We supply controls and amplifiers to builders of lathes and milling machines, and we need an AC servo motor for their feed axes. It sits beside the ballscrew in cutting oil and coolant, starts and reverses all day, and gets no cooling air. It must bolt into existing machines and take the cables already there. The axis must know its position at power-up, without a homing run. A fitter must be able to change the position sensor with the motor in place and without setting it electrically. No brake is needed.

The maker is a motor factory that winds, grinds, welds, moulds, machines and assembles electronics. It has regular suppliers of forgings, sheet metal, castings of all kinds, sintered parts, extrusions, rubber, plating and catalogue parts.

| Item | Target or limit |
|---|---|
| Volume | 10,000 a year |
| Rating | 1 kW, 3.18 N m at 3000 rpm, 135 V, 5.3 A |
| Peak torque | 16.7 N m at 28 A |
| Standstill | 9.8 A held, air at 40 °C, insulation class F |
| Cogging, unpowered | at most 2% of rated torque |
| Rotor inertia | 10 to 15 kg cm² |
| Shaft load, anywhere on the taper | 390 N sideways, 490 N endways |
| Bearing life at those loads | 15,000 h at an average of 1000 rpm |
| Position | absolute, at least 100,000 counts a turn |
| Turn count with mains off | 3 years on the amplifier's 2 Ah battery |
| Protection | IP65 |
| Length behind mounting face | at most 175 mm |
| Height of sockets above axis | at most 120 mm |
| Mass | at most 8 kg |
| Mounting | 130 mm square, 165 over corners; pilot 110 h7 × 3; four 9 mm holes on a 145 circle |
| Shaft end | 58 long; taper 1:10, 16 at large end, 28 long; 5 mm key; M10 × 1.25 tip |
| Cable plugs | MIL-DTL-5015 size 22: power insert 22-23, signal insert 22-14 |

**Design reasoning**

Sizes are in mm. Positions count rearward from the mounting face.

## What the feed axis asks

The rating is consistent: 3.18 N m × 314 rad/s = 1 kW. Peak torque is over five times that, so the magnetic circuit and every torque joint have to carry 16.7 N m. The worst side load acts at the taper's small end, 46 ahead of the face.

## Torque inside a 130 square

**1. A short, wide rotor.** The stator bore is 76 and the stack 50 long. The shear at the gap is T/(2πr²L) = 3.18/(2π × 0.038² × 0.05) = 7 kPa, and 37 kPa at peak. A slimmer bore of 60 needs a stack of 50 × (76/60)² = 80. That puts the motor's end near 188, past the 175 limit, and drops the inertia below 10 kg cm². The wide rotor gives about 12: core and shaft 7.4, magnets 3.1, brass end plates 1.5.

**2. Eight poles, twelve teeth, one coil a tooth.** In a distributed winding each end turn crosses a pole pitch, about 36 at mid-slot, and climbs over its neighbours. Here it crosses one 11 wide tooth. Each coil has 26 turns of 1.3 wire, with four coils in series a phase, in star. The wire carries 5.3/1.33 = 4 A/mm² at the rating and 7.4 at standstill.

**3. Smooth running.** Twelve teeth and eight poles cog 24 times a turn, every 15°. The rotor core is two packs stepped by 7.5°, so their pulls oppose. The magnets are crowned to R21, which softens the field at their edges. A magnet of 16 g pulls outward with 0.016 × 0.035 × 314² = 55 N; glue holds it, and glass tape backs the glue. The running gap over the tape is 0.6.

**4. Insulation for class F.** Aramid paper lines the slots, and PPS mouldings cover the tooth ends and close the slots. The ring board is still FR4, which stands 130 °C, and must become FR5 for 155. The first layer of wire lies on the paper and the paper on the tooth, so heat crosses no air gap.

## A housing that grips the stator and centres the rotor

**5. A sawn extrusion between two cast shields.** A one-piece cast housing loses: 1° of draft over 85 is 1.5 a side to bore away, and the shrink fit would pull on porous metal. The extrusion has a constant section, with ports for four M5 tie bolts. The shields' 117.99 spigots enter its 118 bore, which also holds the stator.

**6. A shrink fit carries the torque.** The stack is 0.2 larger than the bore. At 180 °C the frame opens by 0.44 and the stack drops in. Aluminium outgrows steel by 0.00135 per kelvin here, so 0.065 of grip remains at 120 °C, or 0.03 in the widest H7 bore. On the 5.5 wall that presses with 70,000 × 5.5/59 × 0.03/118 = 1.7 MPa. Even 1 MPa of pressure at a friction of 0.1 holds about 109 N m. A spring pin only clocks the stack.

**7. Front bearing fixed, rear floating.** The bearing centres stand 89 apart and the load hangs 60.5 ahead of the front one. The front 6205 carries 390 × 149.5/89 = 655 N, the rear 6204 265 N. The front seat's 0.03 grip vanishes after about 58 K of warming, so a plate clamps the outer ring. The rear ring slides against a wave washer of about 130 N, and an O-ring stops it creeping. The front hub reaches inside the end turns, which saves length.

**8. Shaft.** It is C45, ground on its seats. At the taper's large end, with the keyway cut out, 390 × 28 = 10.9 N m gives about 36 MPa. Peak torque adds 23 MPa of shear: √(36² + 3 × 23²) = 54 MPa, or 135 with a notch factor of 2.5 for keyway and hub. C45 endures about 250.

## A position sensor that a fitter can change

**9. The encoder has its own spindle.** A disc fixed to the motor shaft is simpler. But from front bearing to disc is 126, and 70 K of warming moves the disc by 0.1, half of the 0.2 optical gap. A fitter would also have to centre glass within 0.005. So the encoder is a closed unit with two 698 bearings, centred and zeroed in the factory. A sliding cross coupling of PPS drives it. Its split tongues measure 3.05 in slots of 3, so they press on both flanks without backlash.

**10. Resolution.** 1024 lines interpolated 128 times give 131,072 counts, and a second track names each line at power-up. With the mains off, the amplifier's battery lights the sensor for 30 µs, 25 times a second, to keep count of the turns.

## Wires out, coolant kept out

**11. Sockets.** The power socket stands on a hollow cast pedestal, which gives the leads room to bend. The signal socket sits on the encoder's cover. Each opening has its own O-ring, gasket or sealing ring, and a lip seal closes the shaft.

**12. Leads.** Three 1.5 mm² leads run from the socket through a grommet to a ring board behind the coils. The earth lead ends on the frame under the pedestal. Eight thin wires join the signal socket to the encoder board by a keyed plug, with slack to lift the cover.

## Making 10,000 a year

- Shields, pedestal, encoder cover and base: die cast A380, machined at seats, joints and holes.
- Frame: 6063-T6 extrusion, sawn, bored and tapped; its passivation still conducts for earthing.
- Laminations: M400-50A from progressive dies, interlocked. The stator stack is also welded.
- Wedges, tooth insulators, coupling slider: moulded PPS-GF40. The slider's lands are then milled.
- Liners, gasket, label: die cut.
- Shaft, encoder spindle, spacer and disc hub: turned.
- Bearing retainer in steel, rotor end plates in brass: stamped, then tapped or bored.
- Ring board: FR4 in the model, to become FR5. Encoder board: FR4.
- Bought: bearings, seals, magnets, sockets, optics, springs and screws.

## Order of assembly and service

1. Line the stator, fit the insulators, wind, push in the wedges, solder the ring board, varnish.
2. Fit the pin in the frame, heat the frame, drop the stator in from the rear, lead the wires out.
3. Press end plates and packs on the shaft; glue and band the magnets; balance; fit the retainer, bearings and circlip.
4. Seat the rotor in the warmed front shield, screw up the retainer, fit seal and key.
5. Guide the wound frame over the rotor on a fixture, since the magnets pull sideways. Add the rear shield and tie bolts.
6. Solder the power socket and close the pedestal.
7. Build the encoder as a unit: bearings and spindle, hub and disc, board, cover, signal socket.
8. Grease the slider, turn the key up, line up the encoder's two marks, and fit four M4 screws.

To change the encoder, the fitter unplugs it and removes those four screws. The key is now hidden in the machine, so the shaft is turned until the slot in its rear end lies at right angles to the sockets' direction, and the new unit goes on with its marks in line. Either way round serves the amplifier, since half a turn is two whole magnetic periods. The axis's zero has to be taught again.

## Check against the brief

| Target | Verdict |
|---|---|
| Volume | processes suit it; not costed |
| Rating | to be tested; estimate 3.4 N m at 5.3 A |
| Peak torque | missed; estimate 17.1 N m before end effects and losses, only 2% spare, which those can use up. Before release the stack must grow from 50 to 56 and each coil go from 26 turns to 24, for 17.1 × 56/50 × 24/26 = 17.7 N m. The voltage at rated load and speed rises alike, from about 120 to 124; magnets 70 K colder add 0.11% per kelvin, for 134 of the 135, so it must be measured cold. The longer frame, shaft, magnets and tie bolts, and how they go together, have still to be worked out. The model still has the stack of 50 and 26 turns a coil |
| Standstill | to be tested, with the ring board in FR5; estimate 147 °C against 155 |
| Cogging | to be tested; estimate 0.6% |
| Inertia | met, about 12 kg cm² in a range of 10 to 15, or 13 with the stack at 56 |
| Shaft load | met: 135 MPa at the shaft's keyway against 250, 490/3 = 163 N on each M3 retainer screw against over 3,000 |
| Bearing life | met for load: P = 0.56 × 655 + 1.55 × 620 = 1.33 kN, (14/1.33)³ = 1,170 million turns, 19,500 h against 15,000; grease life to be tested |
| Position | met, 131,072 counts against 100,000, absolute |
| Turn count | to be tested; 2 Ah/50 µA = 4.6 years |
| IP65 | to be tested, and the NBR seals also in the buyer's oil and coolant |
| Length | met, 158.3 of 175, or 164.3 with the stack at 56 |
| Socket height | met, 108.6 of 120 |
| Mass | met by estimate: stator 2.4, frame and shields 1.75, rotor 2.3, encoder 0.3, rest 0.25; 7.0 kg of 8, or 7.5 with the stack at 56, which has to be weighed |
| Mounting, shaft end, plugs | met in size: pilot 110 × 3, four 9 mm holes on a 145 circle, taper 16 × 28, M10 × 1.25, inserts 22-23 and 22-14. The existing cables' pin assignment and encoder protocol must be had from the buyer |
| Sensor change | met by layout; repeatability to be tested. Whether teaching the zero counts as electrical setting is a question for the buyer |

Limits and open points:

- At a steady 3000 rpm under full load, the front bearing's life falls to about 6,500 h.
- The frame's grooves leave the pedestal gasket only 2 of flat sealing width along each side. The inner pair, at 20.5 from the middle, must go from the top face.
- The encoder board is estimated to reach 90 °C, so its chips must be the 125 °C grade, and its JST GH connectors, rated to 85 °C, must give way to a 105 °C type.
- The slider's leaves stay strained in the heat, so their lasting grip needs an endurance test.

design.py (build123d, millimetres) builds the pieces and their assembly, and ends with product, the parts list, where each made piece names the folder of its shop programs. Its other words: bodies: what moves as one, the first standing still; joins: how the copies of a body hold; joints: a tree, each at 0 in the pose drawn; cables: drawn only; order: each copy with the way it comes from, and how far; show: about six seconds of the product at work; stands: false if it is held, hung or bolted down; mounted: what a wall, door or bench holds; part_of: the larger machine; in_place: wound, tied or threaded where it sits; yearly: how many are made in a year; spec: the ratings, loads, sizes and flows of such a product; drives: what moves each axis; tools: tool points with their payload; tolerances: datums, sizes and fits that matter, by piece. Part 1 of 2:

FILE: design.py
"""AC servo motor, 1 kW, 135 V, 5.3 A, 3000 rpm: 130 flange, taper shaft, optical encoder, no brake.

The motor's own axes: z runs along the shaft from the mounting face to the rear, y points up.
"""

from functools import cache
from math import cos, hypot, lcm, radians, sin, tan

from build123d import *


# Die castings
STOCK = 0.5  # left on faces that are machined
DRAFT, CORE_DRAFT, ROOT_R = 1, 2, 0.6
RIB = 3.5
EDGE_BREAK = 0.4  # what facing leaves of the chamfer that is cast round a face's open rim

# Fits, on the diameter
BEARING_GRIP, KEY_GRIP, SEAT_GRIP, ROTOR_GRIP, PLATE_GRIP = 0.01, 0.02, 0.03, 0.05, 0.08
SHRINK_GRIP = 0.2  # the frame goes on at 180 C, and still grips the stator by 0.07 at 120 C
BOND, SLIP, SPIGOT_PLAY, RUBBER_GRIP = 0.02, 0.03, 0.08, 0.3
SHIELD_PLAY = 0.01  # H7/h6: the shields' spigots centre the rotor in the stator
LEAD_IN = 0.5
CLEARANCE = {2.5: 2.7, 3: 3.4, 4: 4.5, 5: 5.5}
PITCH = {2.5: 0.45, 3: 0.5, 4: 0.7, 5: 0.8}

# Flange: IEC 60072 pilot 110 h7, four holes for M8 on a 145 circle
FLANGE, FLANGE_CORNERS, EAR = 130, 165, 12
PILOT_D, PILOT_H = 110, 3
MOUNT_PCD, MOUNT_D = 145, 9
SPOT_D, SPOT_DEPTH = 16.5, 0.2  # seat of an ISO 7089 washer
EAR_BLEND = 2

# Frame and shields
FRAME_AT, FRAME_L, FRAME_W = 16, 85, 129
FLAT_W, HOLLOW_R, EDGE_R = 84, 13, 1.5
GROOVES, GROOVE_W, GROOVE_DEPTH = (20.5, 26.7), 3, 2.2
BORE_D, LAND_D, LAND_L = 118, 117, 6  # the stator stops on the land
PIN_D, PIN_L, PIN_PROUD, PIN_AT, PIN_PLAY = 3, 8, 0.5, 72, 0.3  # clocks the stator as it drops into the hot frame
SPIGOT_L, SPIGOT_ID = 4.5, 114
CORD, CORD_ROOM, CORD_WIDTH = 1.5, 1.15, 2.1  # O-rings and their recesses
TIE_AT, TIE_M, TIE_L = (57.5, 34.5), 5, 110
TIE_PORT = 5.8  # ISO 273 coarse, since the frame's ports stay as extruded and the spigots centre it
LOBE_CORES = (  # pockets in the shields' lobes, which the frame's ends cover
    [(61.8, -13, 1), (59.2, -13.5, 1), (54.5, -28.5, 20), (46, -39.5, 1.2), (61.8, -39.5, 2)],
    [(61.8, 13, 1), (59.2, 13.5, 1), (53.6, 29.3, 1.2), (61.8, 29.3, 1.2)],
    [(52.2, 30.8, 1), (52.2, 39.5, 1.2), (45.8, 39.5, 1)],
)
EAR_CORE_R, EAR_CORE_W, EAR_CORE_DEPTH = 10.3, 5, 5.5
REAR_AT, REAR_T = FRAME_AT + FRAME_L, 14
SEAT_W, SEAT_ARM, SEAT_H, SEAT_R = 88, 69, 7, 4
SEAT_TOP = REAR_T + SEAT_H
ENCODER_AT = REAR_AT + SEAT_TOP
LABEL_L, LABEL_W, LABEL_T, LABEL_AT = 12.5, 32, 0.2, 27.5

# Bearings and what holds them: bore, outside, width, inner ring's outside
FRONT_BEARING, REAR_BEARING, SPINDLE_BEARING = (25, 52, 15, 33.6), (20, 47, 14, 28.6), (8, 19, 6, 11.5)
FRONT_BEARING_AT, REAR_BEARING_AT = 7, REAR_AT - SPIGOT_L
FRONT_BEARING_END, NIP = FRONT_BEARING_AT + FRONT_BEARING[2], 0.2  # the outer ring stands proud of the hub, and the retainer clamps it
HUB_TOP = FRONT_BEARING_END - NIP
FRONT_WEB, FRONT_RIB_TOP, FRONT_HUB_D, REAR_HUB_D = 4.5, 8.5, 60, 56
SEAL_ID, SEAL_OD, SEAL_W = 22, 35, 7
RETAINER_OD, RETAINER_ID, RETAINER_T, RETAINER_PCD, RETAINER_M = 74, 45, 3, 63, 3
SEALING_RING = (3.5, 6, 1)  # DIN 7603, under each of the retainer's screws
CLIP_GROOVE_D, CLIP_GROOVE_W, CLIP_T = 23.9, 1.3, 1.2
REAR_WAVE, WAVE_ROOM = (39, 46, 0.5, 4), 2  # bore, outside, strip, waves: 91 N/mm, so 130 N and 920 MPa from a free height of 3.4
SPINDLE_WAVE = (8.2, 11.2, 0.15, 3)  # 33 N/mm, so 13 N from a free height of 1.4
CREEP_RING_AT, CREEP_RING_W = 1.5, 2.15  # an O-ring keeps the floating outer ring from turning in the warm shield
REAR_FLOOR = REAR_BEARING[2] - SPIGOT_L + WAVE_ROOM

# Shaft end: taper 1:10 with a parallel key DIN 6885 and an M10 x 1.25 tip
SHAFT_OUT, TIP_D, TIP_PITCH, TIP_L, RELIEF_D, RELIEF_L = 58, 10, 1.25, 12, 8, 3
TAPER_D, TAPER_L, TAPER, FLARE_R, FLARE_AT = 16, 28, 0.1, 10, -11.5
TAPER_AT = TIP_L - SHAFT_OUT
KEY, KEY_FLOOR, KEY_ANGLE = 5, 4.3, 78
COLLAR_D, CORE_SEAT_D, NECK_D, SHAFT_END = 33, 28, 25, 114
CORE_KEY_FLOOR, CENTRE_DEPTH = 12.6, 3

# Laminations, interlocked by half-sheared pegs
SHEET, SHEETS, STACK_AT = 0.5, 100, 29
STACK = SHEET * SHEETS
PEG_D, PEG_H, PEG_GRIP = 2.5, 0.25, 0.02

# Stator: 12 teeth
TEETH, STATOR_BORE, TOOTH_W, TOOTH_TIP, SLOT_MOUTH, SLOT_R, FLOOR_W = 12, 76, 11, 39.6, 3.2, 0.5, 22
SEAMS, SEAM_D, STATOR_PEG_R = 4, 3, 56.2
NOTCH_FLOOR = FRAME_W / 2 + PIN_PROUD - PIN_L - 0.2
LINER, LINER_R, LINER_LIP, CUFF = 0.25, 0.4, 3.3, 2.5  # the liners stand out of each end of the stack by the cuff
LINER_L = STACK + 2 * CUFF
INSULATOR_WALL, INSULATOR_CHEEK, INSULATOR_H, CROWN_R = 1.2, 1.4, 14.5, 5.4
INSULATOR_R = INSULATOR_WALL / 2  # between crown and cheeks; the liner's fold, R0.65 outside, clears it
WEDGE_AT, WEDGE_W, WEDGE_T, WEDGE_WEB = 40.8, 5.6, 0.9, 1.2

# Winding: 26 turns a coil, four coils in series a phase, in star: 3.4 N m at 5.3 A and about 120 V, hot
WIRE, ENAMEL, WIRE_PITCH, LANES = 1.3, 0.02, 1.38, 9
LAYERS = (range(1, 9), range(8, 0, -1), range(2, 9), range(8, 5, -1))  # lanes; 3.3 stays free between two coils for the winder's 2.5 needle
CROSSOVERS = ((0, 0, 0), (1.1, 1.8, 0), (1.1, 1.8, 1.8), (2.9, 3.6, 3.6))  # rise at the front end of a layer's first, second and later turns
FIRST_LAYER, FIRST_LANE = TOOTH_W / 2 + LINER + WIRE_PITCH / 2, TOOTH_TIP + LINER + WIRE_PITCH / 2  # the wire lies on the liner
SLOT_FLOOR = TOOTH_TIP + 2 * LINER + LANES * WIRE_PITCH
BOARD_T = 1.6
RING_OD, RING_ID, RING_HOLE, RING_AT = 108, 77, 1.6, STACK_AT + STACK + INSULATOR_H
LEAD_D, LEAD_HOLE, LEAD_PADS = 2.1, 1.9, ((2, 42.8), (-3, 42.8), (-8, 42.8))

# Rotor: 8 crowned poles, on two packs that are turned half a cogging period against each other
POLES, CORE_D, MAGNET_D, MAGNET_W, MAGNET_CROWN, GLUE, BAND = 8, 66, 74.2, 24, 21, 0.05, 0.3
PACK, SKEW = STACK / 2, 180 / lcm(TEETH, POLES)
MAGNET_PLAY = 0.3  # a magnet is shorter than its pack, so that both rows drop in between the balance plates
CORE_RIB_W, CORE_RIB_H, CORE_TAB_W, CORE_TAB_H, ROTOR_PEG_R = 1.3, 0.8, 4.8, 1.2, 23
BALANCE_D, BALANCE_T, BALANCE_HOLE = 74, 3, 4

# Receptacles: MIL-DTL-5015 box mount, shell 22, thread 1 3/8-18 UNEF
SHELL_D, SHELL_PITCH, SHELL_H, SHELL_BORE = 34.9, 25.4 / 18, 19.1, 29.5
SHELL_FLANGE, SHELL_FLANGE_T, SHELL_HOLES, SHELL_M = 41, 3, 31.75, 3
POWER_CORNER, SIGNAL_CORNER, SHELL_THREADS = 4.5, 3, 11
BARREL_D, BARREL_L, CUP_L, BARREL_HOLE, BARREL_ROOM = 31.75, 6, 4, 32.6, 6.5
POWER_PINS, POWER_PIN_D = ((0, 1), (8.5, 7)), 2.4  # radius and count of each ring
POWER_LETTERS = "HDCBAGFE"  # insert 22-23, pin by pin: A to G run clockwise from the key, seen from the plug
SIGNAL_PINS, SIGNAL_PIN_D = ((0, 1), (5, 6), (10, 12)), 1.6
GASKET, GASKET_FREE = 0.65, 0.8  # under the encoder receptacle
SHELL_RING, SHELL_RECESS_D = 33, 36.6  # O-ring under the power receptacle, whose flange bears on bare metal

# Pedestal, about the power receptacle's axis. Rows: height, front corners, rear, half width
POWER_AT, PEDESTAL_H, FOOT_T, PEDESTAL_BOW = 76.5, 21.2, 2.1, 2.4
FOOT = (-33, 23.5, 22.2)
PEDESTAL_ROWS = ((FOOT_T, -29.6, 22.6, 21.4), (12, -28.4, 22.4, 21.2), (PEDESTAL_H, -25.5, 22.2, 21))
ROOM_FRONT, ROOM_REAR, ROOM_W, PEDESTAL_ROOF = -26, 18.5, 33, 4.2
STOP_W, STOP_L, STOP_H, FOOT_GASKET = 1.3, 16, 0.8, 1
GROMMET_AT, GROMMET_D, GROMMET_BORE = 87, 12, 9
EARTH_AT, EARTH_M, LUG_T, LUG_L, LUG_ANGLE = 58, 4, 0.8, 10, -25
PHASE_LOOPS = (  # slack, so that the receptacle lifts out to be soldered: each lead's way forward, across and back
    ((-16, 7, 2.5), (-24.5, -2, 7.5), (-17, -9.5, 4.5)),
    ((-11.5, 10, 1.5), (-23, -1, 13), (-8, -10, 9.5)),
    ((-4.5, 14.5, 1.5), (-17, -0.5, 8.5), (-6, -11, 7)),
)
EARTH_LOOP = ((11.5, -7.5, 3.5), (4, -14.5, 4))
PEDESTAL_THREAD = 5.4

# Encoder cover, from the seat on the rear shield
CUP_D, CUP_H, CUP_WALL, CUP_BLEND = 80.4, 36.3, 3, 3
COVER_W, COVER_T, COVER_ROUND, LOBE = 82, 6.5, 86, (-25.5, 30)
NOOK_BOSS, NOOK_BOSS_D = (-27.5, 33.3), 7.6
COVER_PCD, COVER_ANGLE, COVER_M, COVER_THREAD = 90, 56, 4, 10.8
SIGNAL_AT, NECK_R, PLATFORM_TOP, PLATFORM_T, PLATFORM_W = 15.7, 18.8, 57, 4.5, 42
BOSS_FOOT, PLATFORM_THREAD = 48, 6.8
NECK_BORE = 28

# Inside the encoder
BASE_D, BASE_PLAY, BASE_GAP, BASE_T = 74, 0.2, 0.2, 4.2
BASE_PILOT_D, BASE_PILOT_L, BASE_HUB_D = 50, 4, 25
BASE_PCD, BASE_M, BASE_THREAD, TRIPOD = 66, 3, 7, 30
SPACER_L, SPACER_ID = 2, 16
BEARINGS_L = 2 * SPINDLE_BEARING[2] + SPACER_L
POST_PCD, POST_D, POST_TOP, POST_M, POST_THREAD = 50, 5.5, 23.5, 2.5, 5.4
DOWEL_ANGLES, DOWEL_HOLE, DOWEL_H, DOWEL_LEAD = (210, 330), 3, 2, 0.3  # two more posts end in dowels, which locate the board and its slit
TRACK_R, EMITTER_FLOOR, EMITTER_TOP = 18, 9.5, 14
EMITTER_CAN, EMITTER_FLANGE, EMITTER_HOLE = (4.7, 4.6), (5.4, 0.4), 4.8  # TO-46 with a lens
WIRE_HOLE_ANGLE, WIRE_HOLE_D, BUSH_BORE = -50, 5, 2.8
COUPLING_D, SLOT_W, SLOT_DEPTH, SLIDER_T, SLIDER_GAP = 18, 3, 3.2, 2, 0.3
TONGUE_GRIP, TONGUE_SLIT, TONGUE_L, TONGUE_ROOT, TONGUE_TIP, SLOT_LEAD = 0.05, 1.2, 17, 2.8, 2.7, 0.6
TONGUE_H, TONGUE_R, TONGUE_BLEND, RIDGE_FOOT, RIDGE_AT, RIDGE_STOCK = SLOT_DEPTH - 0.1, 0.3, 1, 2.3, 2.75, 0.08
FLANK_BAND = 0.01  # plus or minus, on each flank of the coupling's slots
MARK_DEPTH, SPINDLE_MARK, BASE_MARK = 0.7, (-5.5, 0), (-14, 0)  # with the two marks in line, the encoder goes on a shaft whose key is up
SPINDLE_FRONT = SHAFT_END + SLIDER_T + 2 * SLIDER_GAP - ENCODER_AT
SHIM_AT, SHIM = BEARINGS_L + 1, (6.2, 12, 0.5)  # chosen from 0.1 to 0.9 by gauge, to set the optical gap within 0.05
HUB_AT, HUB_BORE, HUB_FLAT, HUB_L, HUB_D, HUB_M, HUB_THREAD = SHIM_AT + SHIM[2], 6, 2.5, 5, 20, 3, 6.8
# 1024 lines of 0.11, interpolated 128 times; a 10-bit pseudo-random track names each line.
# The emitter's rays spread by 2 degrees, which blurs a line by 0.014 across the gap
RECEIVER, SLIT_T, OPTICAL_GAP = (6, 7, 3.5), 0.6, 0.2
DISC_OD, DISC_ID, DISC_T, DISC_ADJUST = 42, 12, 1, 0.1
DISC_AT = POST_TOP - RECEIVER[2] - SLIT_T - OPTICAL_GAP - DISC_T
ENCODER_BOARD_D, ENCODER_BOARD_HOLE = 58, 9
HARNESS_SOCKET, HARNESS_AT = (13.25, 4.1, 4.25), (0, 17)  # JST GH, 8 ways
EMITTER_SOCKET, EMITTER_SOCKET_AT = (5.75, 4.1, 4.25), (12, -16)  # JST GH, 2 ways
WAY_PITCH, SIGNAL_WIRE_D = 1.25, 0.8
HARNESS_FOLD = ((42, 13), (38, 8), (34, 13))  # slack in the neck, so that the cover lifts off its plug


def polar(radius, angle):
    return radius * cos(radians(angle)), radius * sin(radians(angle))


def swung(point, angle):
    """A point, with any corner radius it has, turned about the axis."""
    c, s = cos(radians(angle)), sin(radians(angle))
    return (point[0] * c - point[1] * s, point[0] * s + point[1] * c, *point[2:])


def around(points, count):
    return [swung(point, 360 * k / count) for k in range(count) for point in points]


TIE_BOLTS = around([TIE_AT], 4)
MOUNT_HOLES = around([polar(MOUNT_PCD / 2, 45)], 4)
RETAINER_SCREWS = around([polar(RETAINER_PCD / 2, 90)], 3)
COVER_SCREWS = around([polar(COVER_PCD / 2, COVER_ANGLE)], 4)
BASE_SCREWS = around([polar(BASE_PCD / 2, TRIPOD)], 3)
POSTS = around([polar(POST_PCD / 2, TRIPOD)], 3)
SHELL_SCREWS = around([(SHELL_HOLES / 2, SHELL_HOLES / 2)], 4)
DOWELS = [polar(POST_PCD / 2, angle) for angle in DOWEL_ANGLES]
STATOR_PEGS, ROTOR_PEGS = around([polar(STATOR_PEG_R, 30)], 4), around([polar(ROTOR_PEG_R, 45)], 4)
LOBE_POCKETS = [[swung(corner, angle) for corner in lobe] for lobe in LOBE_CORES for angle in range(0, 360, 90)]
WIRE_HOLE = polar(TRACK_R, WIRE_HOLE_ANGLE)


def rounded(before, corner, after):
    """Where a corner (x, y, radius) leaves its sides, and the middle of its arc; a sharp corner is one point."""
    at = Vector(*corner[:2])
    if len(corner) == 2:
        return [at]
    back, on = (Vector(*before[:2]) - at).normalized(), (Vector(*after[:2]) - at).normalized()
    half = radians(back.get_angle(on)) / 2
    leg, sag = corner[2] / tan(half), corner[2] / sin(half) - corner[2]
    return [at + back * leg, at + (back + on).normalized() * sag, at + on * leg]


def outline(corners, plane=Plane.XY):
    """A face through corners (x, y), or (x, y, radius) where they are rounded."""
    if sum(a[0] * b[1] - a[1] * b[0] for a, b in zip(corners, [*corners[1:], corners[0]])) < 0:
        corners = corners[::-1]
    bends = [rounded(corners[k - 1], corner, corners[(k + 1) % len(corners)]) for k, corner in enumerate(corners)]
    with BuildSketch(plane) as sketch:
        with BuildLine():
            add([Edge.make_line(bends[k - 1][-1], bend[0]) for k, bend in enumerate(bends)])
            add([Edge.make_three_point_arc(*bend) for bend in bends if len(bend) > 1])
        make_face()
    return sketch.sketch


def section(corners):
    """Half the section of a round shape, through corners (r, z)."""
    return outline(corners, Plane.XZ)


def ring(inside, outside, z=0):
    with BuildSketch(Plane.XY.offset(z)) as sketch:
        Circle(outside / 2)
        Circle(inside / 2, mode=Mode.SUBTRACT)
    return sketch.sketch


def circles(places, d, plane):
    with BuildSketch(plane) as sketch:
        with Locations(*places):
            Circle(d / 2)
    return sketch.sketch


def level(z):
    return Plane.XY.offset(z)


def tap_drill(m):
    return m - PITCH[m]


def drilled_depth(m, thread):
    return thread + 1.6 * PITCH[m]


def blind_thread(m, thread):
    """What drill and tap take out below z = 0; the thread is plain, at its major diameter."""
    r, depth = tap_drill(m) / 2, drilled_depth(m, thread)
    with BuildPart() as hole:
        revolve(section([(0, 0), (m / 2, 0), (m / 2, -thread), (r, -thread), (r, -depth), (0, -depth - r * tan(radians(20)))]))
    return hole.part


def cross(across, arm, hollow, edge, grooves=()):
    """Corners of a square with hollowed corners; each flat may have grooves."""
    a, b, floor = across / 2, arm / 2, across / 2 - GROOVE_DEPTH
    flat = []
    for y in sorted([*grooves, *(-g for g in grooves)]):
        low, high = y - GROOVE_W / 2, y + GROOVE_W / 2
        flat += [(a, low, 0.5), (floor, low, 1), (floor, high, 1), (a, high, 0.5)]
    return around([(a, -b, edge), *flat, (a, b, edge), (b, b, hollow)], 4)


def ribs(angles, inner, outer, z):
    with BuildSketch(level(z)) as sketch:
        with Locations(*[Rot(0, 0, angle) * Pos((inner + outer) / 2, 0) for angle in angles]):
            Rectangle(outer - inner, RIB)
    return sketch.sketch


def beyond(profile, r=None, z=None):
    """The room that a turned profile leaves: closed toward a radius, or toward an end if one is given."""
    (r0, z0), (r1, z1) = profile[0][:2], profile[-1][:2]
    return section([*profile, (r, z1), (r, z0)] if z is None else [*profile, (r1, z), (r0, z)])


# ---------------------------------------------------------------- housing

SPIGOT_R, SWING = (BORE_D - SHIELD_PLAY) / 2, FLANGE_CORNERS / 2 + 1
FRONT_PILOT = [(PILOT_D / 2 - 2 * LEAD_IN, -PILOT_H - LEAD_IN), (PILOT_D / 2, -PILOT_H + LEAD_IN), (PILOT_D / 2, 0), (SWING, 0)]
FRONT_SPIGOT = [(SPIGOT_R - 2 * LEAD_IN, FRAME_AT + SPIGOT_L + LEAD_IN), (SPIGOT_R, FRAME_AT + SPIGOT_L - LEAD_IN), (SPIGOT_R, FRAME_AT), (SWING, FRAME_AT)]
SEAL_FLOOR = SEAL_W - PILOT_H
SEAL_BORE = [(SEAL_OD / 2 + 2 * LEAD_IN, -PILOT_H - LEAD_IN), (SEAL_OD / 2, -PILOT_H + LEAD_IN), (SEAL_OD / 2, SEAL_FLOOR)]
FRONT_BORE_R = (FRONT_BEARING[1] - SEAT_GRIP) / 2
FRONT_BORE = [(FRONT_BORE_R + 2 * LEAD_IN, HUB_TOP + LEAD_IN), (FRONT_BORE_R, HUB_TOP - LEAD_IN), (FRONT_BORE_R, FRONT_BEARING_AT)]


def flange_plan(z):
    with BuildSketch(level(z)) as sketch:
        Rectangle(FLANGE, FLANGE)
        Circle(FLANGE_CORNERS / 2, mode=Mode.INTERSECT)
    return sketch.sketch


def flange_step():
    """What stands between the ears and the frame, blended into the back of the ears."""
    height = FRAME_AT + STOCK - EAR
    with BuildPart() as step:
        extrude(circles([(0, 0)], 2 * SWING, level(EAR)), -1)
        extrude(outline(cross(FLANGE - 0.2, FLAT_W + 1, HOLLOW_R, EDGE_R), level(EAR)), height, taper=3 * DRAFT)
        fillet(step.edges(Select.LAST).group_by(Axis.Z)[0], EAR_BLEND)
        extrude(flange_plan(EAR), height, taper=3 * DRAFT, mode=Mode.INTERSECT)
    return step.part


@cache
def front_casting():
    """The front shield as it leaves the die, which parts at the back of the ears."""
    joint, spigot_top, rim = FRAME_AT + STOCK, FRAME_AT + SPIGOT_L, BORE_D / 2 + 1.5
    seal, bore = SEAL_OD / 2 - STOCK, FRONT_BEARING[1] / 2 - STOCK
    with BuildPart() as casting:
        extrude(flange_plan(EAR), -EAR - STOCK, taper=1.5 * DRAFT)
        chamfer(casting.edges().group_by(Axis.Z)[0], STOCK + EDGE_BREAK)
        add(flange_step())
        # Pilot, seal boss, web, bearing hub and spigot
        Cylinder(rim, 2 * HUB_TOP, mode=Mode.SUBTRACT)
        revolve(section([
            (seal + 0.15, -PILOT_H), (seal - 0.15, SEAL_FLOOR - STOCK, ROOT_R), (15.1, SEAL_FLOOR - STOCK), (15, SEAL_FLOOR + 1.2),
            (RETAINER_ID / 2 - 0.2, SEAL_FLOOR + 1.2, 0.8), (RETAINER_ID / 2, FRONT_BEARING_AT + STOCK),
            (bore - 0.3, FRONT_BEARING_AT + STOCK, ROOT_R), (bore + 0.2, HUB_TOP + STOCK),
            (FRONT_HUB_D / 2, HUB_TOP + STOCK), (FRONT_HUB_D / 2 + 0.6, FRONT_WEB, 2),
            (SPIGOT_ID / 2 - 0.6, FRONT_WEB, 2), (SPIGOT_ID / 2, spigot_top),
            (SPIGOT_R + 0.4, spigot_top), (SPIGOT_R + 0.6, joint, ROOT_R), (rim, joint), (rim, -STOCK),
            (PILOT_D / 2 + 0.6, -STOCK, ROOT_R), (PILOT_D / 2 + 0.4, -PILOT_H), (50, -PILOT_H, 0.8), (49.5, 0, 1.5),
            (23, 0, 1.5), (22.5, -PILOT_H, 0.8),
        ]))
        extrude(ribs(range(30, 360, 60), FRONT_HUB_D / 2, SPIGOT_ID / 2 + 1, FRONT_WEB - 1), FRONT_RIB_TOP - FRONT_WEB + 1, taper=CORE_DRAFT)
        fillet(casting.edges(Select.NEW), ROOT_R)
        extrude(circles(RETAINER_SCREWS, 10, level(FRONT_WEB - 1)), HUB_TOP + STOCK - FRONT_WEB + 1, taper=CORE_DRAFT)
        extrude(circles(MOUNT_HOLES, MOUNT_D - 0.4, level(-STOCK)), EAR + STOCK, taper=CORE_DRAFT, mode=Mode.SUBTRACT)
        extrude(circles(RETAINER_SCREWS, SEALING_RING[1] + 1.5, level(0)), SEALING_RING[2], taper=3 * CORE_DRAFT, mode=Mode.SUBTRACT)
        # The lobes are cored from behind, and the ears from the front, round each bolt's seat
        for pocket in LOBE_POCKETS:
            extrude(outline(pocket, level(joint)), EAR_CORE_DEPTH + 2.5 - joint, taper=CORE_DRAFT, mode=Mode.SUBTRACT)
            fillet(casting.edges(Select.LAST).group_by(Axis.Z)[0], ROOT_R)
        extrude(circles(TIE_BOLTS, TIE_M - 1.2, level(joint)), -11, taper=CORE_DRAFT, mode=Mode.SUBTRACT)
        with BuildSketch(level(-STOCK)):
            with PolarLocations(MOUNT_PCD / 2, 4, 45):
                SlotArc(Edge.make_circle(EAR_CORE_R, start_angle=80, end_angle=280), EAR_CORE_W)
        extrude(amount=EAR_CORE_DEPTH + STOCK, taper=3 * CORE_DRAFT, mode=Mode.SUBTRACT)
        fillet(casting.edges(Select.LAST).group_by(Axis.Z)[-1], ROOT_R)
        # Cast countersinks, which break the mouths of the holes in the mounting face
        for places, d in ((MOUNT_HOLES, MOUNT_D), (TIE_BOLTS, TIE_M)):
            extrude(circles(places, d + 2 * (STOCK + EDGE_BREAK), level(-STOCK)), 2 * STOCK + EDGE_BREAK, taper=45, mode=Mode.SUBTRACT)
    return casting.part


def make_front_shield():
    with BuildPart() as shield:
        add(front_casting())
        revolve(beyond(FRONT_PILOT, z=-2 * PILOT_H), mode=Mode.SUBTRACT)
        revolve(beyond(FRONT_SPIGOT, z=2 * HUB_TOP), mode=Mode.SUBTRACT)
        revolve(beyond(SEAL_BORE, r=0), mode=Mode.SUBTRACT)
        revolve(beyond(FRONT_BORE, r=0), mode=Mode.SUBTRACT)
        split(bisect_by=level(HUB_TOP), keep=Keep.BOTTOM)
        with Locations(*MOUNT_HOLES):
            Hole(MOUNT_D / 2)
        extrude(circles(MOUNT_HOLES, SPOT_D, level(EAR - SPOT_DEPTH)), FRAME_AT, mode=Mode.SUBTRACT)
        with Locations(*TIE_BOLTS):
            Hole(TIE_M / 2)
        with Locations(*RETAINER_SCREWS):
            Hole(CLEARANCE[RETAINER_M] / 2)
    return shield.part


FRAME_OUTLINE = cross(FRAME_W, FLAT_W, HOLLOW_R, EDGE_R, GROOVES)
LAND_AT, RECESS_R = STACK_AT - FRAME_AT, BORE_D / 2 + CORD_ROOM
FRAME_MOUTH = [(RECESS_R + 0.3, 0), (RECESS_R, 0.3), (RECESS_R, CORD_WIDTH), (BORE_D / 2 + 0.3, CORD_WIDTH), (BORE_D / 2, CORD_WIDTH + 0.3)]
FRAME_LAND = [(BORE_D / 2, LAND_AT - LAND_L - 1.5), (LAND_D / 2, LAND_AT - LAND_L), (LAND_D / 2, LAND_AT), (BORE_D / 2, LAND_AT)]
FRAME_TOP = Plane((0, FRAME_W / 2, -FRAME_AT), x_dir=(0, 0, 1), z_dir=(0, 1, 0))
PEDESTAL_SCREWS = [(POWER_AT + x, y) for x, y in SHELL_SCREWS]


def make_frame():
    """An extrusion with four ports for the tie bolts."""
    with BuildPart() as frame:
        extrude(outline(FRAME_OUTLINE), FRAME_L)
        revolve(beyond([*FRAME_MOUTH, *FRAME_LAND, *[(r, FRAME_L - z) for r, z in FRAME_MOUTH[::-1]]], r=0), mode=Mode.SUBTRACT)
        with Locations(*TIE_BOLTS):
            Hole(TIE_PORT / 2)
        # Under the pedestal: the way for the leads, the earth screw, the stator's pin, four blind threads
        extrude(circles([(GROMMET_AT, 0)], GROMMET_D, FRAME_TOP), -10, mode=Mode.SUBTRACT)
        extrude(circles([(EARTH_AT, 0)], EARTH_M, FRAME_TOP), -10, mode=Mode.SUBTRACT)
        extrude(circles([(PIN_AT, 0)], PIN_D, FRAME_TOP), -10, mode=Mode.SUBTRACT)
        with Locations(FRAME_TOP), Locations(*PEDESTAL_SCREWS):
            add(blind_thread(SHELL_M, PEDESTAL_THREAD), mode=Mode.SUBTRACT)
    return frame.part


REAR_SPIGOT = [(r, FRAME_AT - z) for r, z in FRONT_SPIGOT]
REAR_BORE_R = (REAR_BEARING[1] + SLIP) / 2  # the rear bearing floats
REAR_BORE = [(REAR_BORE_R + 2 * LEAD_IN, -SPIGOT_L - LEAD_IN), (REAR_BORE_R, LEAD_IN - SPIGOT_L), (REAR_BORE_R, REAR_FLOOR)]
SEAT_FLOOR = SEAT_TOP - BASE_PILOT_L - 0.5
SEAT_BORE = [(BASE_PILOT_D / 2 + 2 * LEAD_IN, SEAT_TOP + LEAD_IN), (BASE_PILOT_D / 2, SEAT_TOP - LEAD_IN), (BASE_PILOT_D / 2, SEAT_FLOOR)]
REAR_HOLE_D = 26


@cache
def rear_casting():
    """The rear shield as it leaves the die, which parts at the joint face."""
    bore, seat, roof = REAR_BEARING[1] / 2 - STOCK, BASE_PILOT_D / 2 - STOCK, REAR_T - 4
    with BuildPart() as casting:
        extrude(outline(cross(FLANGE, FLAT_W + 1, HOLLOW_R, EDGE_R + 0.5), level(-STOCK)), REAR_T + STOCK, taper=DRAFT)
        fillet(casting.edges().group_by(Axis.Z)[-1], 1.2)
        extrude(outline(cross(SEAT_W, SEAT_ARM, 1, SEAT_R), level(REAR_T)), SEAT_H + STOCK, taper=CORE_DRAFT)
        fillet(casting.edges(Select.LAST).group_by(Axis.Z)[0], ROOT_R)
        chamfer(casting.edges().group_by(Axis.Z)[-1], STOCK + EDGE_BREAK)
        # Spigot, the room behind the winding, and the cored hub
        extrude(circles([(0, 0)], 2 * SPIGOT_R + 1.2, level(-STOCK)), STOCK - SPIGOT_L, taper=3 * DRAFT)
        fillet(casting.edges(Select.LAST).group_by(Axis.Z)[-1], ROOT_R)
        revolve(beyond([(SPIGOT_ID / 2, -SPIGOT_L), (SPIGOT_ID / 2 - 0.6, roof, 2), (REAR_HUB_D / 2, roof)], r=0), mode=Mode.SUBTRACT)
        under_seat = around([(SEAT_W / 2 - 4, -19, 3), (SEAT_W / 2 - 4, SEAT_ARM / 2 - 4, 2), (SEAT_ARM / 2 - 7, SEAT_ARM / 2 - 4, 3)], 4)
        extrude(outline(under_seat, level(roof)), SEAT_FLOOR - roof, taper=2 * CORE_DRAFT, mode=Mode.SUBTRACT)
        fillet(casting.edges(Select.LAST).group_by(Axis.Z)[-1], ROOT_R)
        extrude(circles([(0, 0)], REAR_HUB_D + 1.5, level(SEAT_FLOOR)), -SEAT_FLOOR - SPIGOT_L, taper=CORE_DRAFT)
        fillet(casting.edges(Select.LAST).group_by(Axis.Z)[-1], ROOT_R)
        revolve(beyond([
            (bore + 0.2, -SPIGOT_L), (bore - 0.3, REAR_FLOOR - STOCK, ROOT_R), (REAR_HOLE_D / 2 + 0.3, REAR_FLOOR - STOCK),
            (REAR_HOLE_D / 2, SEAT_FLOOR + STOCK), (seat - 0.15, SEAT_FLOOR + STOCK, ROOT_R), (seat + 0.15, SEAT_TOP + STOCK),
        ], r=0), mode=Mode.SUBTRACT)
        extrude(ribs(range(COVER_ANGLE, 360, 90), REAR_HUB_D / 2 - 1, COVER_PCD / 2, SEAT_FLOOR + 0.5), 7 - SEAT_FLOOR, taper=CORE_DRAFT)
        extrude(circles(COVER_SCREWS, 8, level(SEAT_FLOOR + 0.5)), 6 - SEAT_FLOOR, taper=CORE_DRAFT)
        extrude(circles(COVER_SCREWS, COVER_M - 0.9, level(SEAT_TOP + STOCK)), -9, taper=CORE_DRAFT, mode=Mode.SUBTRACT)
        for pocket in LOBE_POCKETS:
            extrude(outline(pocket, level(-STOCK)), roof + STOCK, taper=CORE_DRAFT, mode=Mode.SUBTRACT)
            fillet(casting.edges(Select.LAST).group_by(Axis.Z)[-1], ROOT_R)
        extrude(circles(TIE_BOLTS, TIE_M, level(-STOCK)), REAR_T + STOCK, taper=CORE_DRAFT, mode=Mode.SUBTRACT)
    return casting.part


def make_rear_shield():
    with BuildPart() as shield:
        add(rear_casting())
        revolve(beyond(REAR_SPIGOT, z=-2 * SPIGOT_L), mode=Mode.SUBTRACT)
        revolve(beyond(REAR_BORE, r=0), mode=Mode.SUBTRACT)
        extrude(circles([(0, 0)], REAR_BEARING[1] + 2 * CORD_ROOM, level(CREEP_RING_AT)), CREEP_RING_W, mode=Mode.SUBTRACT)
        revolve(beyond(SEAT_BORE, r=0), mode=Mode.SUBTRACT)
        split(bisect_by=level(SEAT_TOP), keep=Keep.BOTTOM)
        with Locations(*TIE_BOLTS):
            Hole(CLEARANCE[TIE_M] / 2)
        with Locations(level(SEAT_TOP)), Locations(*COVER_SCREWS):
            add(blind_thread(COVER_M, COVER_THREAD), mode=Mode.SUBTRACT)
    return shield.part


def make_bearing_retainer():
    with BuildPart() as plate:
        extrude(ring(RETAINER_ID, RETAINER_OD), RETAINER_T)
        with Locations(*RETAINER_SCREWS):
            Hole(RETAINER_M / 2)
    return plate.part


def make_rating_label():
    with BuildPart() as label:
        with BuildSketch():
            RectangleRounded(LABEL_L, LABEL_W, 1)
        extrude(amount=LABEL_T)
    return label.part


def bowed(z, front, rear, half, corner=2):
    """The pedestal's plan: square behind, bowed in front."""
    with BuildSketch(level(z)) as sketch:
        with BuildLine():
            Polyline((front, -half), (rear, -half), (rear, half), (front, half))
            ThreePointArc((front, half), (front - PEDESTAL_BOW, 0), (front, -half))
        make_face()
        fillet(sketch.vertices().group_by(Axis.X)[-1], corner)
        fillet(sketch.vertices().group_by(Axis.X)[0], corner / 2)
    return sketch.sketch


@cache
def pedestal_casting():
    with BuildPart() as casting:
        extrude(bowed(0, *FOOT), FOOT_T, taper=3 * DRAFT)
        loft([bowed(*row) for row in PEDESTAL_ROWS])
        fillet(casting.edges(Select.LAST).group_by(Axis.Z)[0], ROOT_R)
        fillet(casting.edges().group_by(Axis.Z)[-1], 0.6)
        # The room for the leads leaves a post round each screw
        with BuildSketch() as room:
            with Locations(((ROOM_FRONT + ROOM_REAR) / 2, 0)):
                Rectangle(ROOM_REAR - ROOM_FRONT, ROOM_W)
            with Locations(*SHELL_SCREWS):
                Circle(3.8, mode=Mode.SUBTRACT)
            fillet(room.vertices(), 1.5)
        extrude(amount=PEDESTAL_H - PEDESTAL_ROOF, taper=CORE_DRAFT, mode=Mode.SUBTRACT)
        fillet(casting.edges(Select.LAST).group_by(Axis.Z)[-1], ROOT_R)
        extrude(circles([(0, 0)], BARREL_HOLE - 2 * STOCK, level(PEDESTAL_H)), -PEDESTAL_ROOF, taper=3 * DRAFT, mode=Mode.SUBTRACT)
        # Two bare stops bear on the frame: they earth the pedestal and set the gasket's squeeze
        with BuildSketch():
            with Locations((ROOM_FRONT - STOP_W / 2, 0), (ROOM_REAR + STOP_W / 2, 0)):
                Rectangle(STOP_W, STOP_L)
        extrude(amount=-STOP_H, taper=3 * DRAFT)
    return casting.part


def make_pedestal():
    with BuildPart() as pedestal:
        add(pedestal_casting())
        extrude(circles([(0, 0)], BARREL_HOLE, level(PEDESTAL_H)), -BARREL_ROOM, mode=Mode.SUBTRACT)
        extrude(circles([(0, 0)], SHELL_RECESS_D, level(PEDESTAL_H)), -CORD_ROOM, mode=Mode.SUBTRACT)
        with Locations(*SHELL_SCREWS):
            Hole(CLEARANCE[SHELL_M] / 2)
    return pedestal.part


WINDOW_FRONT, WINDOW_REAR = ROOM_FRONT - STOP_W - 0.5, ROOM_REAR + STOP_W + 0.5
GASKET_WINDOW = [(WINDOW_FRONT, -11, 3), (WINDOW_REAR, -11, 3), (WINDOW_REAR, 11, 3), (WINDOW_FRONT, 11, 3)]


def make_pedestal_gasket():
    with BuildPart() as gasket:
        extrude(bowed(0, *FOOT), FOOT_GASKET)
        extrude(outline(GASKET_WINDOW), FOOT_GASKET, mode=Mode.SUBTRACT)
        with Locations(*SHELL_SCREWS):
            Hole(CLEARANCE[SHELL_M] / 2)
    return gasket.part


# ---------------------------------------------------------------- rotor

CORE_AT, JOURNAL_AT = STACK_AT - BALANCE_T, SEAL_FLOOR + 0.3
CORE_END = STACK_AT + STACK + BALANCE_T + 1
REAR_JOURNAL_END = REAR_BEARING_AT + REAR_BEARING[2]
FRONT_JOURNAL, REAR_JOURNAL, CORE_SEAT = FRONT_BEARING[0] + BEARING_GRIP, REAR_BEARING[0] + BEARING_GRIP, CORE_SEAT_D + ROTOR_GRIP
KEYWAY, BALANCE_BORE = KEY - KEY_GRIP, CORE_SEAT - PLATE_GRIP


def taper_r(z):
    return (TAPER_D - TAPER * (TAPER_AT + TAPER_L - z)) / 2


SHAFT_FRONT = [
    (TIP_D / 2 - 1, -SHAFT_OUT), (TIP_D / 2, 1 - SHAFT_OUT), (TIP_D / 2, TAPER_AT), (taper_r(TAPER_AT) - 0.3, TAPER_AT),
    (taper_r(TAPER_AT + 0.3), TAPER_AT + 0.3), (taper_r(FLARE_AT), FLARE_AT, FLARE_R), (SEAL_ID / 2, FLARE_AT + 3.8), (SEAL_ID / 2, JOURNAL_AT),
    (FRONT_JOURNAL / 2 - 0.3, JOURNAL_AT), (FRONT_JOURNAL / 2, JOURNAL_AT + 0.3), (FRONT_JOURNAL / 2, FRONT_BEARING_END),
    (COLLAR_D / 2 - 0.3, FRONT_BEARING_END), (COLLAR_D / 2, FRONT_BEARING_END + 0.3),
]
SHAFT_REAR = [
    (COUPLING_D / 2 - LEAD_IN, SHAFT_END), (COUPLING_D / 2, SHAFT_END - LEAD_IN), (COUPLING_D / 2, REAR_JOURNAL_END + LEAD_IN),
    (REAR_JOURNAL / 2 - LEAD_IN, REAR_JOURNAL_END + LEAD_IN), (REAR_JOURNAL / 2, REAR_JOURNAL_END), (REAR_JOURNAL / 2, REAR_BEARING_AT),
    (NECK_D / 2 - 0.3, REAR_BEARING_AT), (NECK_D / 2, REAR_BEARING_AT - 0.3), (NECK_D / 2, CORE_END),
    (CORE_SEAT / 2 - LEAD_IN, CORE_END), (CORE_SEAT / 2, CORE_END - 1), (CORE_SEAT / 2, CORE_AT),
    (COLLAR_D / 2 - 0.3, CORE_AT), (COLLAR_D / 2, CORE_AT - 0.3),
]


def key_plan(height, open_end, round_end, width=KEYWAY):
    """A key or keyway on top of the shaft: square at one end, round at the other."""
    way = 1 if round_end > open_end else -1
    with BuildSketch(Plane((0, height, 0), x_dir=(0, 0, 1), z_dir=(0, 1, 0))) as sketch:
        with Locations(((open_end + round_end - way * width / 2) / 2, 0)):
            Rectangle(abs(round_end - open_end) - width / 2, width)
        with Locations((round_end - way * width / 2, 0)):
            Circle(width / 2)
    return sketch.sketch


def mirrored(side):
    """Corners of a shape that is alike on both sides of the y axis."""
    return [*side, *[(-x, *rest) for x, *rest in side[::-1]]]


def coupling_slot():
    """A slot along x below z = 0, with a lead-in at its mouth"""
    side = [(SLOT_W / 2 + SLOT_LEAD, 0), (SLOT_W / 2, -SLOT_LEAD), (SLOT_W / 2, -SLOT_DEPTH)]
    with BuildPart() as slot:
        extrude(outline(mirrored(side), Plane.YZ), COUPLING_D, both=True)
    return slot.part


def make_shaft():
    with BuildPart() as shaft:
        revolve(beyond([*SHAFT_FRONT, *SHAFT_REAR[::-1]], r=0))
        extrude(ring(RELIEF_D, 2 * TIP_D, TAPER_AT), -RELIEF_L, mode=Mode.SUBTRACT)
        extrude(key_plan(KEY_FLOOR, TAPER_AT, TAPER_AT + TAPER_L), KEY, mode=Mode.SUBTRACT)
        # Centre hole, circlip groove, keyway for the core's tabs, slot for the encoder coupling
        revolve(section([(0, -SHAFT_OUT), (CENTRE_DEPTH * tan(radians(30)), -SHAFT_OUT), (0, CENTRE_DEPTH - SHAFT_OUT)]), mode=Mode.SUBTRACT)
        extrude(ring(CLIP_GROOVE_D, COLLAR_D, FRONT_BEARING_AT), -CLIP_GROOVE_W, mode=Mode.SUBTRACT)
        extrude(key_plan(CORE_KEY_FLOOR, CORE_END, CORE_AT + 0.3), KEY, mode=Mode.SUBTRACT)
        with Locations((0, 0, SHAFT_END)):
            add(coupling_slot(), mode=Mode.SUBTRACT)
    return shaft.part


def make_key():
    with BuildPart() as key:
        extrude(key_plan(0, 0, TAPER_L, KEY), KEY)
        chamfer(key.edges().group_by(Axis.Y)[-1], 0.25)
    return key.part


def make_rotor_lamination():
    """Its ribs stand half the skew off the tab, so that two packs, back to back, make the step"""
    with BuildPart() as sheet:
        with BuildSketch():
            Circle(CORE_D / 2)
            with PolarLocations(CORE_D / 2, POLES, SKEW / 2):
                Rectangle(2 * CORE_RIB_H, CORE_RIB_W)
            Circle(CORE_SEAT_D / 2, mode=Mode.SUBTRACT)
            with Locations((0, CORE_SEAT_D / 2)):
                Rectangle(CORE_TAB_W, 2 * CORE_TAB_H)
        extrude(amount=SHEET)
        extrude(circles(ROTOR_PEGS, PEG_D, level(SHEET)), PEG_H)
        extrude(circles(ROTOR_PEGS, PEG_D - PEG_GRIP, level(0)), PEG_H, mode=Mode.SUBTRACT)
    return sheet.part


def make_balance_plate():
    """Its holes take the pegs of the pack's last sheet"""
    bore = BALANCE_BORE / 2
    with BuildPart() as plate:
        revolve(section([(bore, 0), (BALANCE_D / 2, 0), (BALANCE_D / 2, BALANCE_T), (bore + LEAD_IN, BALANCE_T), (bore, BALANCE_T - LEAD_IN)]))
        with Locations(*ROTOR_PEGS):
            Hole(BALANCE_HOLE / 2)
    return plate.part


CROWN_CENTRE = MAGNET_D / 2 - MAGNET_CROWN
POLE_ANGLES = [SKEW / 2 + 360 * (k + 0.5) / POLES for k in range(POLES)]


def make_magnet():
    with BuildPart() as magnet:
        with BuildSketch():
            with Locations((CROWN_CENTRE, 0)):
                Circle(MAGNET_CROWN)
            Rectangle(MAGNET_D + 1, MAGNET_W, mode=Mode.INTERSECT)
            Circle(CORE_D / 2 + GLUE, mode=Mode.SUBTRACT)
        extrude(amount=PACK - MAGNET_PLAY)
    return magnet.part


def band_line(radius):
    """Tape that is drawn tight from crown to crown."""
    return outline([(*polar(CROWN_CENTRE + radius / cos(radians(180 / POLES)), angle), radius) for angle in POLE_ANGLES])


def make_magnet_band():
    with BuildPart() as band:
        extrude(band_line(MAGNET_CROWN + BAND), PACK)
        extrude(band_line(MAGNET_CROWN), PACK, mode=Mode.SUBTRACT)
    return band.part


# ---------------------------------------------------------------- stator

HALF_PITCH = 180 / TEETH


def slot_side(inset=0):
    """One side of the slot that lies on +y: under the tooth's tip, at its root, and where the floor cuts across to the next tooth."""
    flank, floor = TOOTH_W / 2 + inset, SLOT_FLOOR - inset
    corners = [(flank, TOOTH_TIP + inset), (flank, floor), (FLOOR_W / 2 - inset * tan(radians(HALF_PITCH / 2)), floor)]
    return [swung(corner, HALF_PITCH) for corner in corners]


def slot_corners():
    tip, root, floor = slot_side()
    lip = (-SLOT_MOUTH / 2, tip[1] + (-SLOT_MOUTH / 2 - tip[0]) * tan(radians(HALF_PITCH)))
    return mirrored([(-SLOT_MOUTH / 2, STATOR_BORE / 2 - 1.5), (*lip, 0.3), (*tip, SLOT_R), (*root, SLOT_R), floor])


SLOTS = [[swung(corner, HALF_PITCH + 2 * HALF_PITCH * k) for corner in slot_corners()] for k in range(TEETH)]
SEAM_GROOVES = around([polar(BORE_D / 2 + 0.5, 60)], SEAMS)
NOTCH = mirrored([((PIN_D + PIN_PLAY) / 2, NOTCH_FLOOR, 0.3), ((PIN_D + PIN_PLAY) / 2, BORE_D / 2 + 0.6, 0.3)])


def make_stator_lamination():
    with BuildPart() as sheet:
        extrude(ring(STATOR_BORE, BORE_D + SHRINK_GRIP), SHEET)
        for opening in (*SLOTS, NOTCH):
            extrude(outline(opening), SHEET, dir=(0, 0, 1), mode=Mode.SUBTRACT)
        with Locations(*SEAM_GROOVES):
            Hole(SEAM_D / 2)
        extrude(circles(STATOR_PEGS, PEG_D, level(SHEET)), PEG_H)
        extrude(circles(STATOR_PEGS, PEG_D - PEG_GRIP, level(0)), PEG_H, mode=Mode.SUBTRACT)
    return sheet.part


def liner_line(inset):
    """The folds of a slot liner, at that depth in the paper."""
    lip = swung((TOOTH_W / 2 + LINER_LIP, TOOTH_TIP + inset), HALF_PITCH)
    return mirrored([lip, *[(*corner, LINER_R + LINER - inset) for corner in slot_side(inset)]])


def make_slot_liner():
    """Aramid paper, for insulation class F."""
    with BuildPart() as liner:
        extrude(outline([*liner_line(0), *liner_line(LINER)[::-1]]), LINER_L, dir=(0, 0, 1))
    return liner.part


WEDGE_TOP = WEDGE_AT + WEDGE_T


def make_slot_wedge():
    """Its head shuts the slot over the liner's lips, its nose sits in the mouth, and its web parts the two phases."""
    floor, nose = slot_side(LINER)[-1][1], SLOT_MOUTH / 2 - 0.1
    side = [
        (nose, WEDGE_AT - 1), (nose, WEDGE_AT), (WEDGE_W / 2, WEDGE_AT), (WEDGE_W / 2, WEDGE_TOP),
        (WEDGE_WEB / 2, WEDGE_TOP, 0.4), (WEDGE_WEB / 2 - 0.15, floor),
    ]
    with BuildPart() as wedge:
        extrude(outline(mirrored(side)), LINER_L, dir=(0, 0, 1))
        # The web's ends are drafted too
        for end, way in ((0, 1), (LINER_L, -1)):
            corners = [(WEDGE_TOP, end), (floor, end + way * 0.2), (floor, end)]
            extrude(outline(corners, Plane.YZ), WEDGE_W, both=True, mode=Mode.SUBTRACT)
    return wedge.part


CROWN_H = CUFF + LINER + TOOTH_W / 2


def make_tooth_insulator():
    """A hollow crown between two cheeks, on the end of the tooth that lies on +y; the cuffs of two liners lap it and locate it."""
    half, wall = TOOTH_W / 2, INSULATOR_WALL
    outside, inside = [(half, 0), (half, CROWN_H, CROWN_R)], [(half - wall, 0), (half - wall, CROWN_H - wall, CROWN_R - wall)]
    with BuildPart() as insulator:
        for profile, mode in ((outside, Mode.ADD), (inside, Mode.SUBTRACT)):
            extrude(outline(mirrored(profile), Plane.XZ.offset(-(TOOTH_TIP + SLOT_FLOOR) / 2)), (SLOT_FLOOR - TOOTH_TIP + 1) / 2, both=True, mode=mode)
        for y, width, height in ((TOOTH_TIP - INSULATOR_CHEEK / 2, 17, INSULATOR_H - 2), (SLOT_FLOOR + INSULATOR_CHEEK / 2, FLOOR_W + 1, INSULATOR_H)):
            with BuildSketch():
                with Locations((0, y)):
                    RectangleRounded(width, INSULATOR_CHEEK, 0.5)
            extrude(amount=height, taper=0.7)
            fillet([edge for edge in insulator.edges(Select.NEW) if edge.center().Z > 0.1], INSULATOR_R)
    return insulator.part


def conductors():
    """The straight runs of a coil in the order of winding. They climb from lane to lane at the front end."""
    turns = [(FIRST_LAYER + layer * WIRE_PITCH, FIRST_LANE + lane * WIRE_PITCH) for layer, lanes in enumerate(LAYERS) for lane in lanes]
    return [(FIRST_LAYER, FIRST_LANE), *[(side * x, y) for x, y in turns for side in (-1, 1)][:-1]]

def coil_runs():
    """Each straight run of the wire, from where it begins to where it ends; half circles join them beyond the cuffs."""
    tail = STACK + INSULATOR_H + BOARD_T + 1.2
    rises = [rise[min(turn, 2)] for lanes, rise in zip(LAYERS, CROSSOVERS) for turn in range(len(lanes))]
    heights = [tail, *[z for rise in rises for z in (-CUFF - rise, STACK + CUFF)][:-1], tail]
    return [(Vector(x, y, z0), Vector(x, y, z1)) for (x, y), z0, z1 in zip(conductors(), heights, heights[1:])]


COIL_STARTS, COIL_ENDS = around(conductors()[:1], TEETH), around(conductors()[-1:], TEETH)


def make_coil():
    runs = coil_runs()
    with BuildPart() as coil:
        with BuildLine() as path:
            for start, end in runs:
                Line(start, end)
            for (start, end), (onward, _) in zip(runs, runs[1:]):
                TangentArc(end, onward, tangent=end - start)
        with BuildSketch(Plane(runs[0][0])):
            Circle(WIRE / 2 + ENAMEL)
        sweep(path=path.wire(), clean=False)
    return coil.part


def make_connection_board():
    with BuildPart() as board:
        extrude(ring(RING_ID, RING_OD), BOARD_T)
        with Locations(*COIL_STARTS, *COIL_ENDS):
            Hole(RING_HOLE / 2)
        with Locations(*LEAD_PADS):
            Hole(LEAD_HOLE / 2)
    return board.part


# ---------------------------------------------------------------- encoder

PLATFORM = Plane((0, PLATFORM_TOP, SIGNAL_AT), x_dir=(0, 0, 1), z_dir=(0, 1, 0))
COVER_BORE_R, COVER_RECESS_R, FACED_TO = (BASE_D + BASE_PLAY) / 2, BASE_D / 2 + CORD_WIDTH, SEAT_W / 2 + 1


def block(x0, x1, y0, y1, z, radius=1):
    return outline([(x0, y0, radius), (x1, y0, radius), (x1, y1, radius), (x0, y1, radius)], level(z))


def cup_and_neck():
    """The cup and its neck, blended; the neck is round behind and runs straight into the flange."""
    slope, over = tan(radians(DRAFT)), 8
    with BuildPart() as body:
        extrude(circles([(0, 0)], CUP_D + 2 * over * slope, level(-over)), CUP_H + 2 * over, taper=DRAFT)
        side = [(-SIGNAL_AT - over, NECK_R + (SIGNAL_AT + over) * slope), (NECK_R, NECK_R * (1 - slope), NECK_R - 0.5)]
        extrude(outline([*[(x, -y, *radius) for x, y, *radius in side], *side[::-1]], PLATFORM), -30)
        seam = [edge for edge in body.edges() if edge.geom_type not in (GeomType.LINE, GeomType.CIRCLE) and edge.center().Z > 1 - over]
        fillet(seam, CUP_BLEND)
        split(bisect_by=level(CUP_H), keep=Keep.BOTTOM)
        fillet(body.edges().group_by(Axis.Z)[-1], 0.8)
        split(bisect_by=level(1), keep=Keep.TOP)
    return body.part


def neck_core():
    """The room for the receptacle's barrel, and the harness's way down into the cup"""
    floor = -BARREL_ROOM
    profile = [(BARREL_HOLE / 2 + 0.25, STOCK), (BARREL_HOLE / 2, floor), (NECK_BORE / 2, floor), (NECK_BORE / 2 - 0.7, floor - 19)]
    with BuildPart() as core:
        with Locations(PLATFORM):
            add(revolve(beyond(profile, r=0), mode=Mode.PRIVATE))
    return core.part


@cache
def cover_casting():
    """The cover as it leaves the die, which parts at the flange's face; a slide forms the platform and cores the neck."""
    half, top, front = PLATFORM_W / 2, PLATFORM_TOP + 3, SIGNAL_AT - SHELL_FLANGE / 2
    with BuildPart() as casting:
        with BuildSketch(level(-STOCK)) as flange:
            Circle(COVER_ROUND / 2)
            add(outline(around([(COVER_W / 2, -LOBE[1], 1), (COVER_W / 2, -LOBE[0], 1), (LOBE[1], -LOBE[0])], 4)))
            with Locations(*around([NOOK_BOSS], 4)):
                Circle(NOOK_BOSS_D / 2)
            Rectangle(COVER_W, 2 * COVER_W, mode=Mode.INTERSECT)
            Rectangle(2 * COVER_W, COVER_W, mode=Mode.INTERSECT)
            with Locations((0, top / 2)):
                Rectangle(PLATFORM_W, top)
        extrude(amount=COVER_T + STOCK, taper=DRAFT)
        add(cup_and_neck())
        fillet(casting.edges(Select.NEW), ROOT_R)
        extrude(block(-half, half, PLATFORM_TOP - PLATFORM_T - 0.4, top, -STOCK), front + SHELL_FLANGE + STOCK, taper=DRAFT)
        extrude(block(-half, half, BOSS_FOOT, top, -STOCK), front + STOCK, taper=CORE_DRAFT)
        for x0, x1 in ((12.4, NECK_R - 0.1), (0.1 - NECK_R, -12.4)):
            extrude(block(x0, x1, BOSS_FOOT - 0.3, PLATFORM_TOP - 1, SIGNAL_AT), NECK_R + 0.5, taper=DRAFT)
        split(bisect_by=PLATFORM.offset(STOCK), keep=Keep.BOTTOM)
        # The room inside, with three bosses for the base, and the way up the neck
        with BuildSketch(level(-STOCK)) as room:
            Circle(COVER_BORE_R - 0.3)
            with Locations(*BASE_SCREWS):
                Circle(3.1, mode=Mode.SUBTRACT)
            with PolarLocations(BASE_PCD / 2 + 3.1, 3, TRIPOD):
                Rectangle(6.2, 6.2, mode=Mode.SUBTRACT)
            fillet(room.vertices().filter_by(lambda v: hypot(v.X, v.Y) > COVER_BORE_R - 1), 2)
        extrude(amount=CUP_H - CUP_WALL + STOCK, taper=1.2 * DRAFT, mode=Mode.SUBTRACT)
        fillet(casting.edges(Select.LAST).group_by(Axis.Z)[-1], ROOT_R)
        extrude(circles([(0, 0)], BASE_D - 1.2, level(-STOCK)), BASE_T, taper=CORE_DRAFT, mode=Mode.SUBTRACT)
        add(neck_core(), mode=Mode.SUBTRACT)
        for x0, x1 in ((10, half - 2.5), (2.5 - half, -10)):
            extrude(block(x0, x1, COVER_W / 2 + 0.5, BOSS_FOOT - 0.1, -STOCK), COVER_T - 2, taper=2 * CORE_DRAFT, mode=Mode.SUBTRACT)
            fillet(casting.edges(Select.LAST).group_by(Axis.Z)[-1], ROOT_R)
    return casting.part


def make_encoder_cover():
    with BuildPart() as cover:
        add(cover_casting())
        split(bisect_by=PLATFORM, keep=Keep.BOTTOM)
        with Locations((0, FACED_TO, 0)):
            Box(2 * COVER_W, 2 * COVER_W, 2 * STOCK, align=(Align.CENTER, Align.MAX, Align.MAX), mode=Mode.SUBTRACT)
        with Locations(*COVER_SCREWS):
            Hole(CLEARANCE[COVER_M] / 2)
        with Locations(PLATFORM), Locations(*SHELL_SCREWS):
            add(blind_thread(SHELL_M, PLATFORM_THREAD), mode=Mode.SUBTRACT)
        # Seat of the base, with the O-ring's recess round it
        revolve(beyond([(COVER_RECESS_R, 0), (COVER_RECESS_R, CORD_ROOM), (COVER_BORE_R, CORD_ROOM), (COVER_BORE_R, BASE_T)], r=0), mode=Mode.SUBTRACT)
        with Locations(*[Pos(x, y, BASE_T) * Rot(180, 0, 0) for x, y in BASE_SCREWS]):
            add(blind_thread(BASE_M, BASE_THREAD), mode=Mode.SUBTRACT)
    return cover.part


BASE_PILOT_R, COUNTERSINK = (BASE_PILOT_D - SPIGOT_PLAY) / 2, 6.8


@cache
def base_casting():
    bore, hub, top = SPINDLE_BEARING[1] / 2 - STOCK, BASE_HUB_D / 2, BEARINGS_L + 2
    with BuildPart() as casting:
        revolve(section([
            (bore + 0.2, 0), (22, 0, 0.8), (22.3, -BASE_PILOT_L), (BASE_PILOT_R + 0.4, -BASE_PILOT_L), (BASE_PILOT_R + 0.6, BASE_GAP - STOCK, ROOT_R),
            (BASE_D / 2, BASE_GAP - STOCK), (BASE_D / 2 - 0.15, BASE_T, 0.5), (hub + 0.4, BASE_T, 1.5), (hub, top, 1),
            (SPACER_ID / 2 - 0.65, top), (SPACER_ID / 2 - 0.5, BEARINGS_L - STOCK), (bore - 0.3, BEARINGS_L - STOCK, ROOT_R),
        ]))
        extrude(circles(POSTS, POST_D + 1, level(BASE_T - 1)), POST_TOP + STOCK - BASE_T + 1, taper=1.4 * DRAFT)
        fillet(casting.edges(Select.NEW), ROOT_R)
        extrude(circles(DOWELS, POST_D + 1, level(BASE_T - 1)), POST_TOP + DOWEL_H - BASE_T + 1, taper=1.4 * DRAFT)
        fillet(casting.edges(Select.NEW), ROOT_R)
        extrude(block(BASE_HUB_D / 2 - 2, TRACK_R + 5.8, -5.8, 5.8, BASE_T - 1, 3), EMITTER_TOP - BASE_T + 1, taper=CORE_DRAFT)
        extrude(circles([(TRACK_R, 0)], 6.8, level(0)), EMITTER_FLOOR, taper=CORE_DRAFT, mode=Mode.SUBTRACT)
        extrude(circles([WIRE_HOLE], WIRE_HOLE_D, level(0)), BASE_T, taper=2 * CORE_DRAFT, mode=Mode.SUBTRACT)
    return casting.part


DOWEL_R = (DOWEL_HOLE - SPIGOT_PLAY) / 2
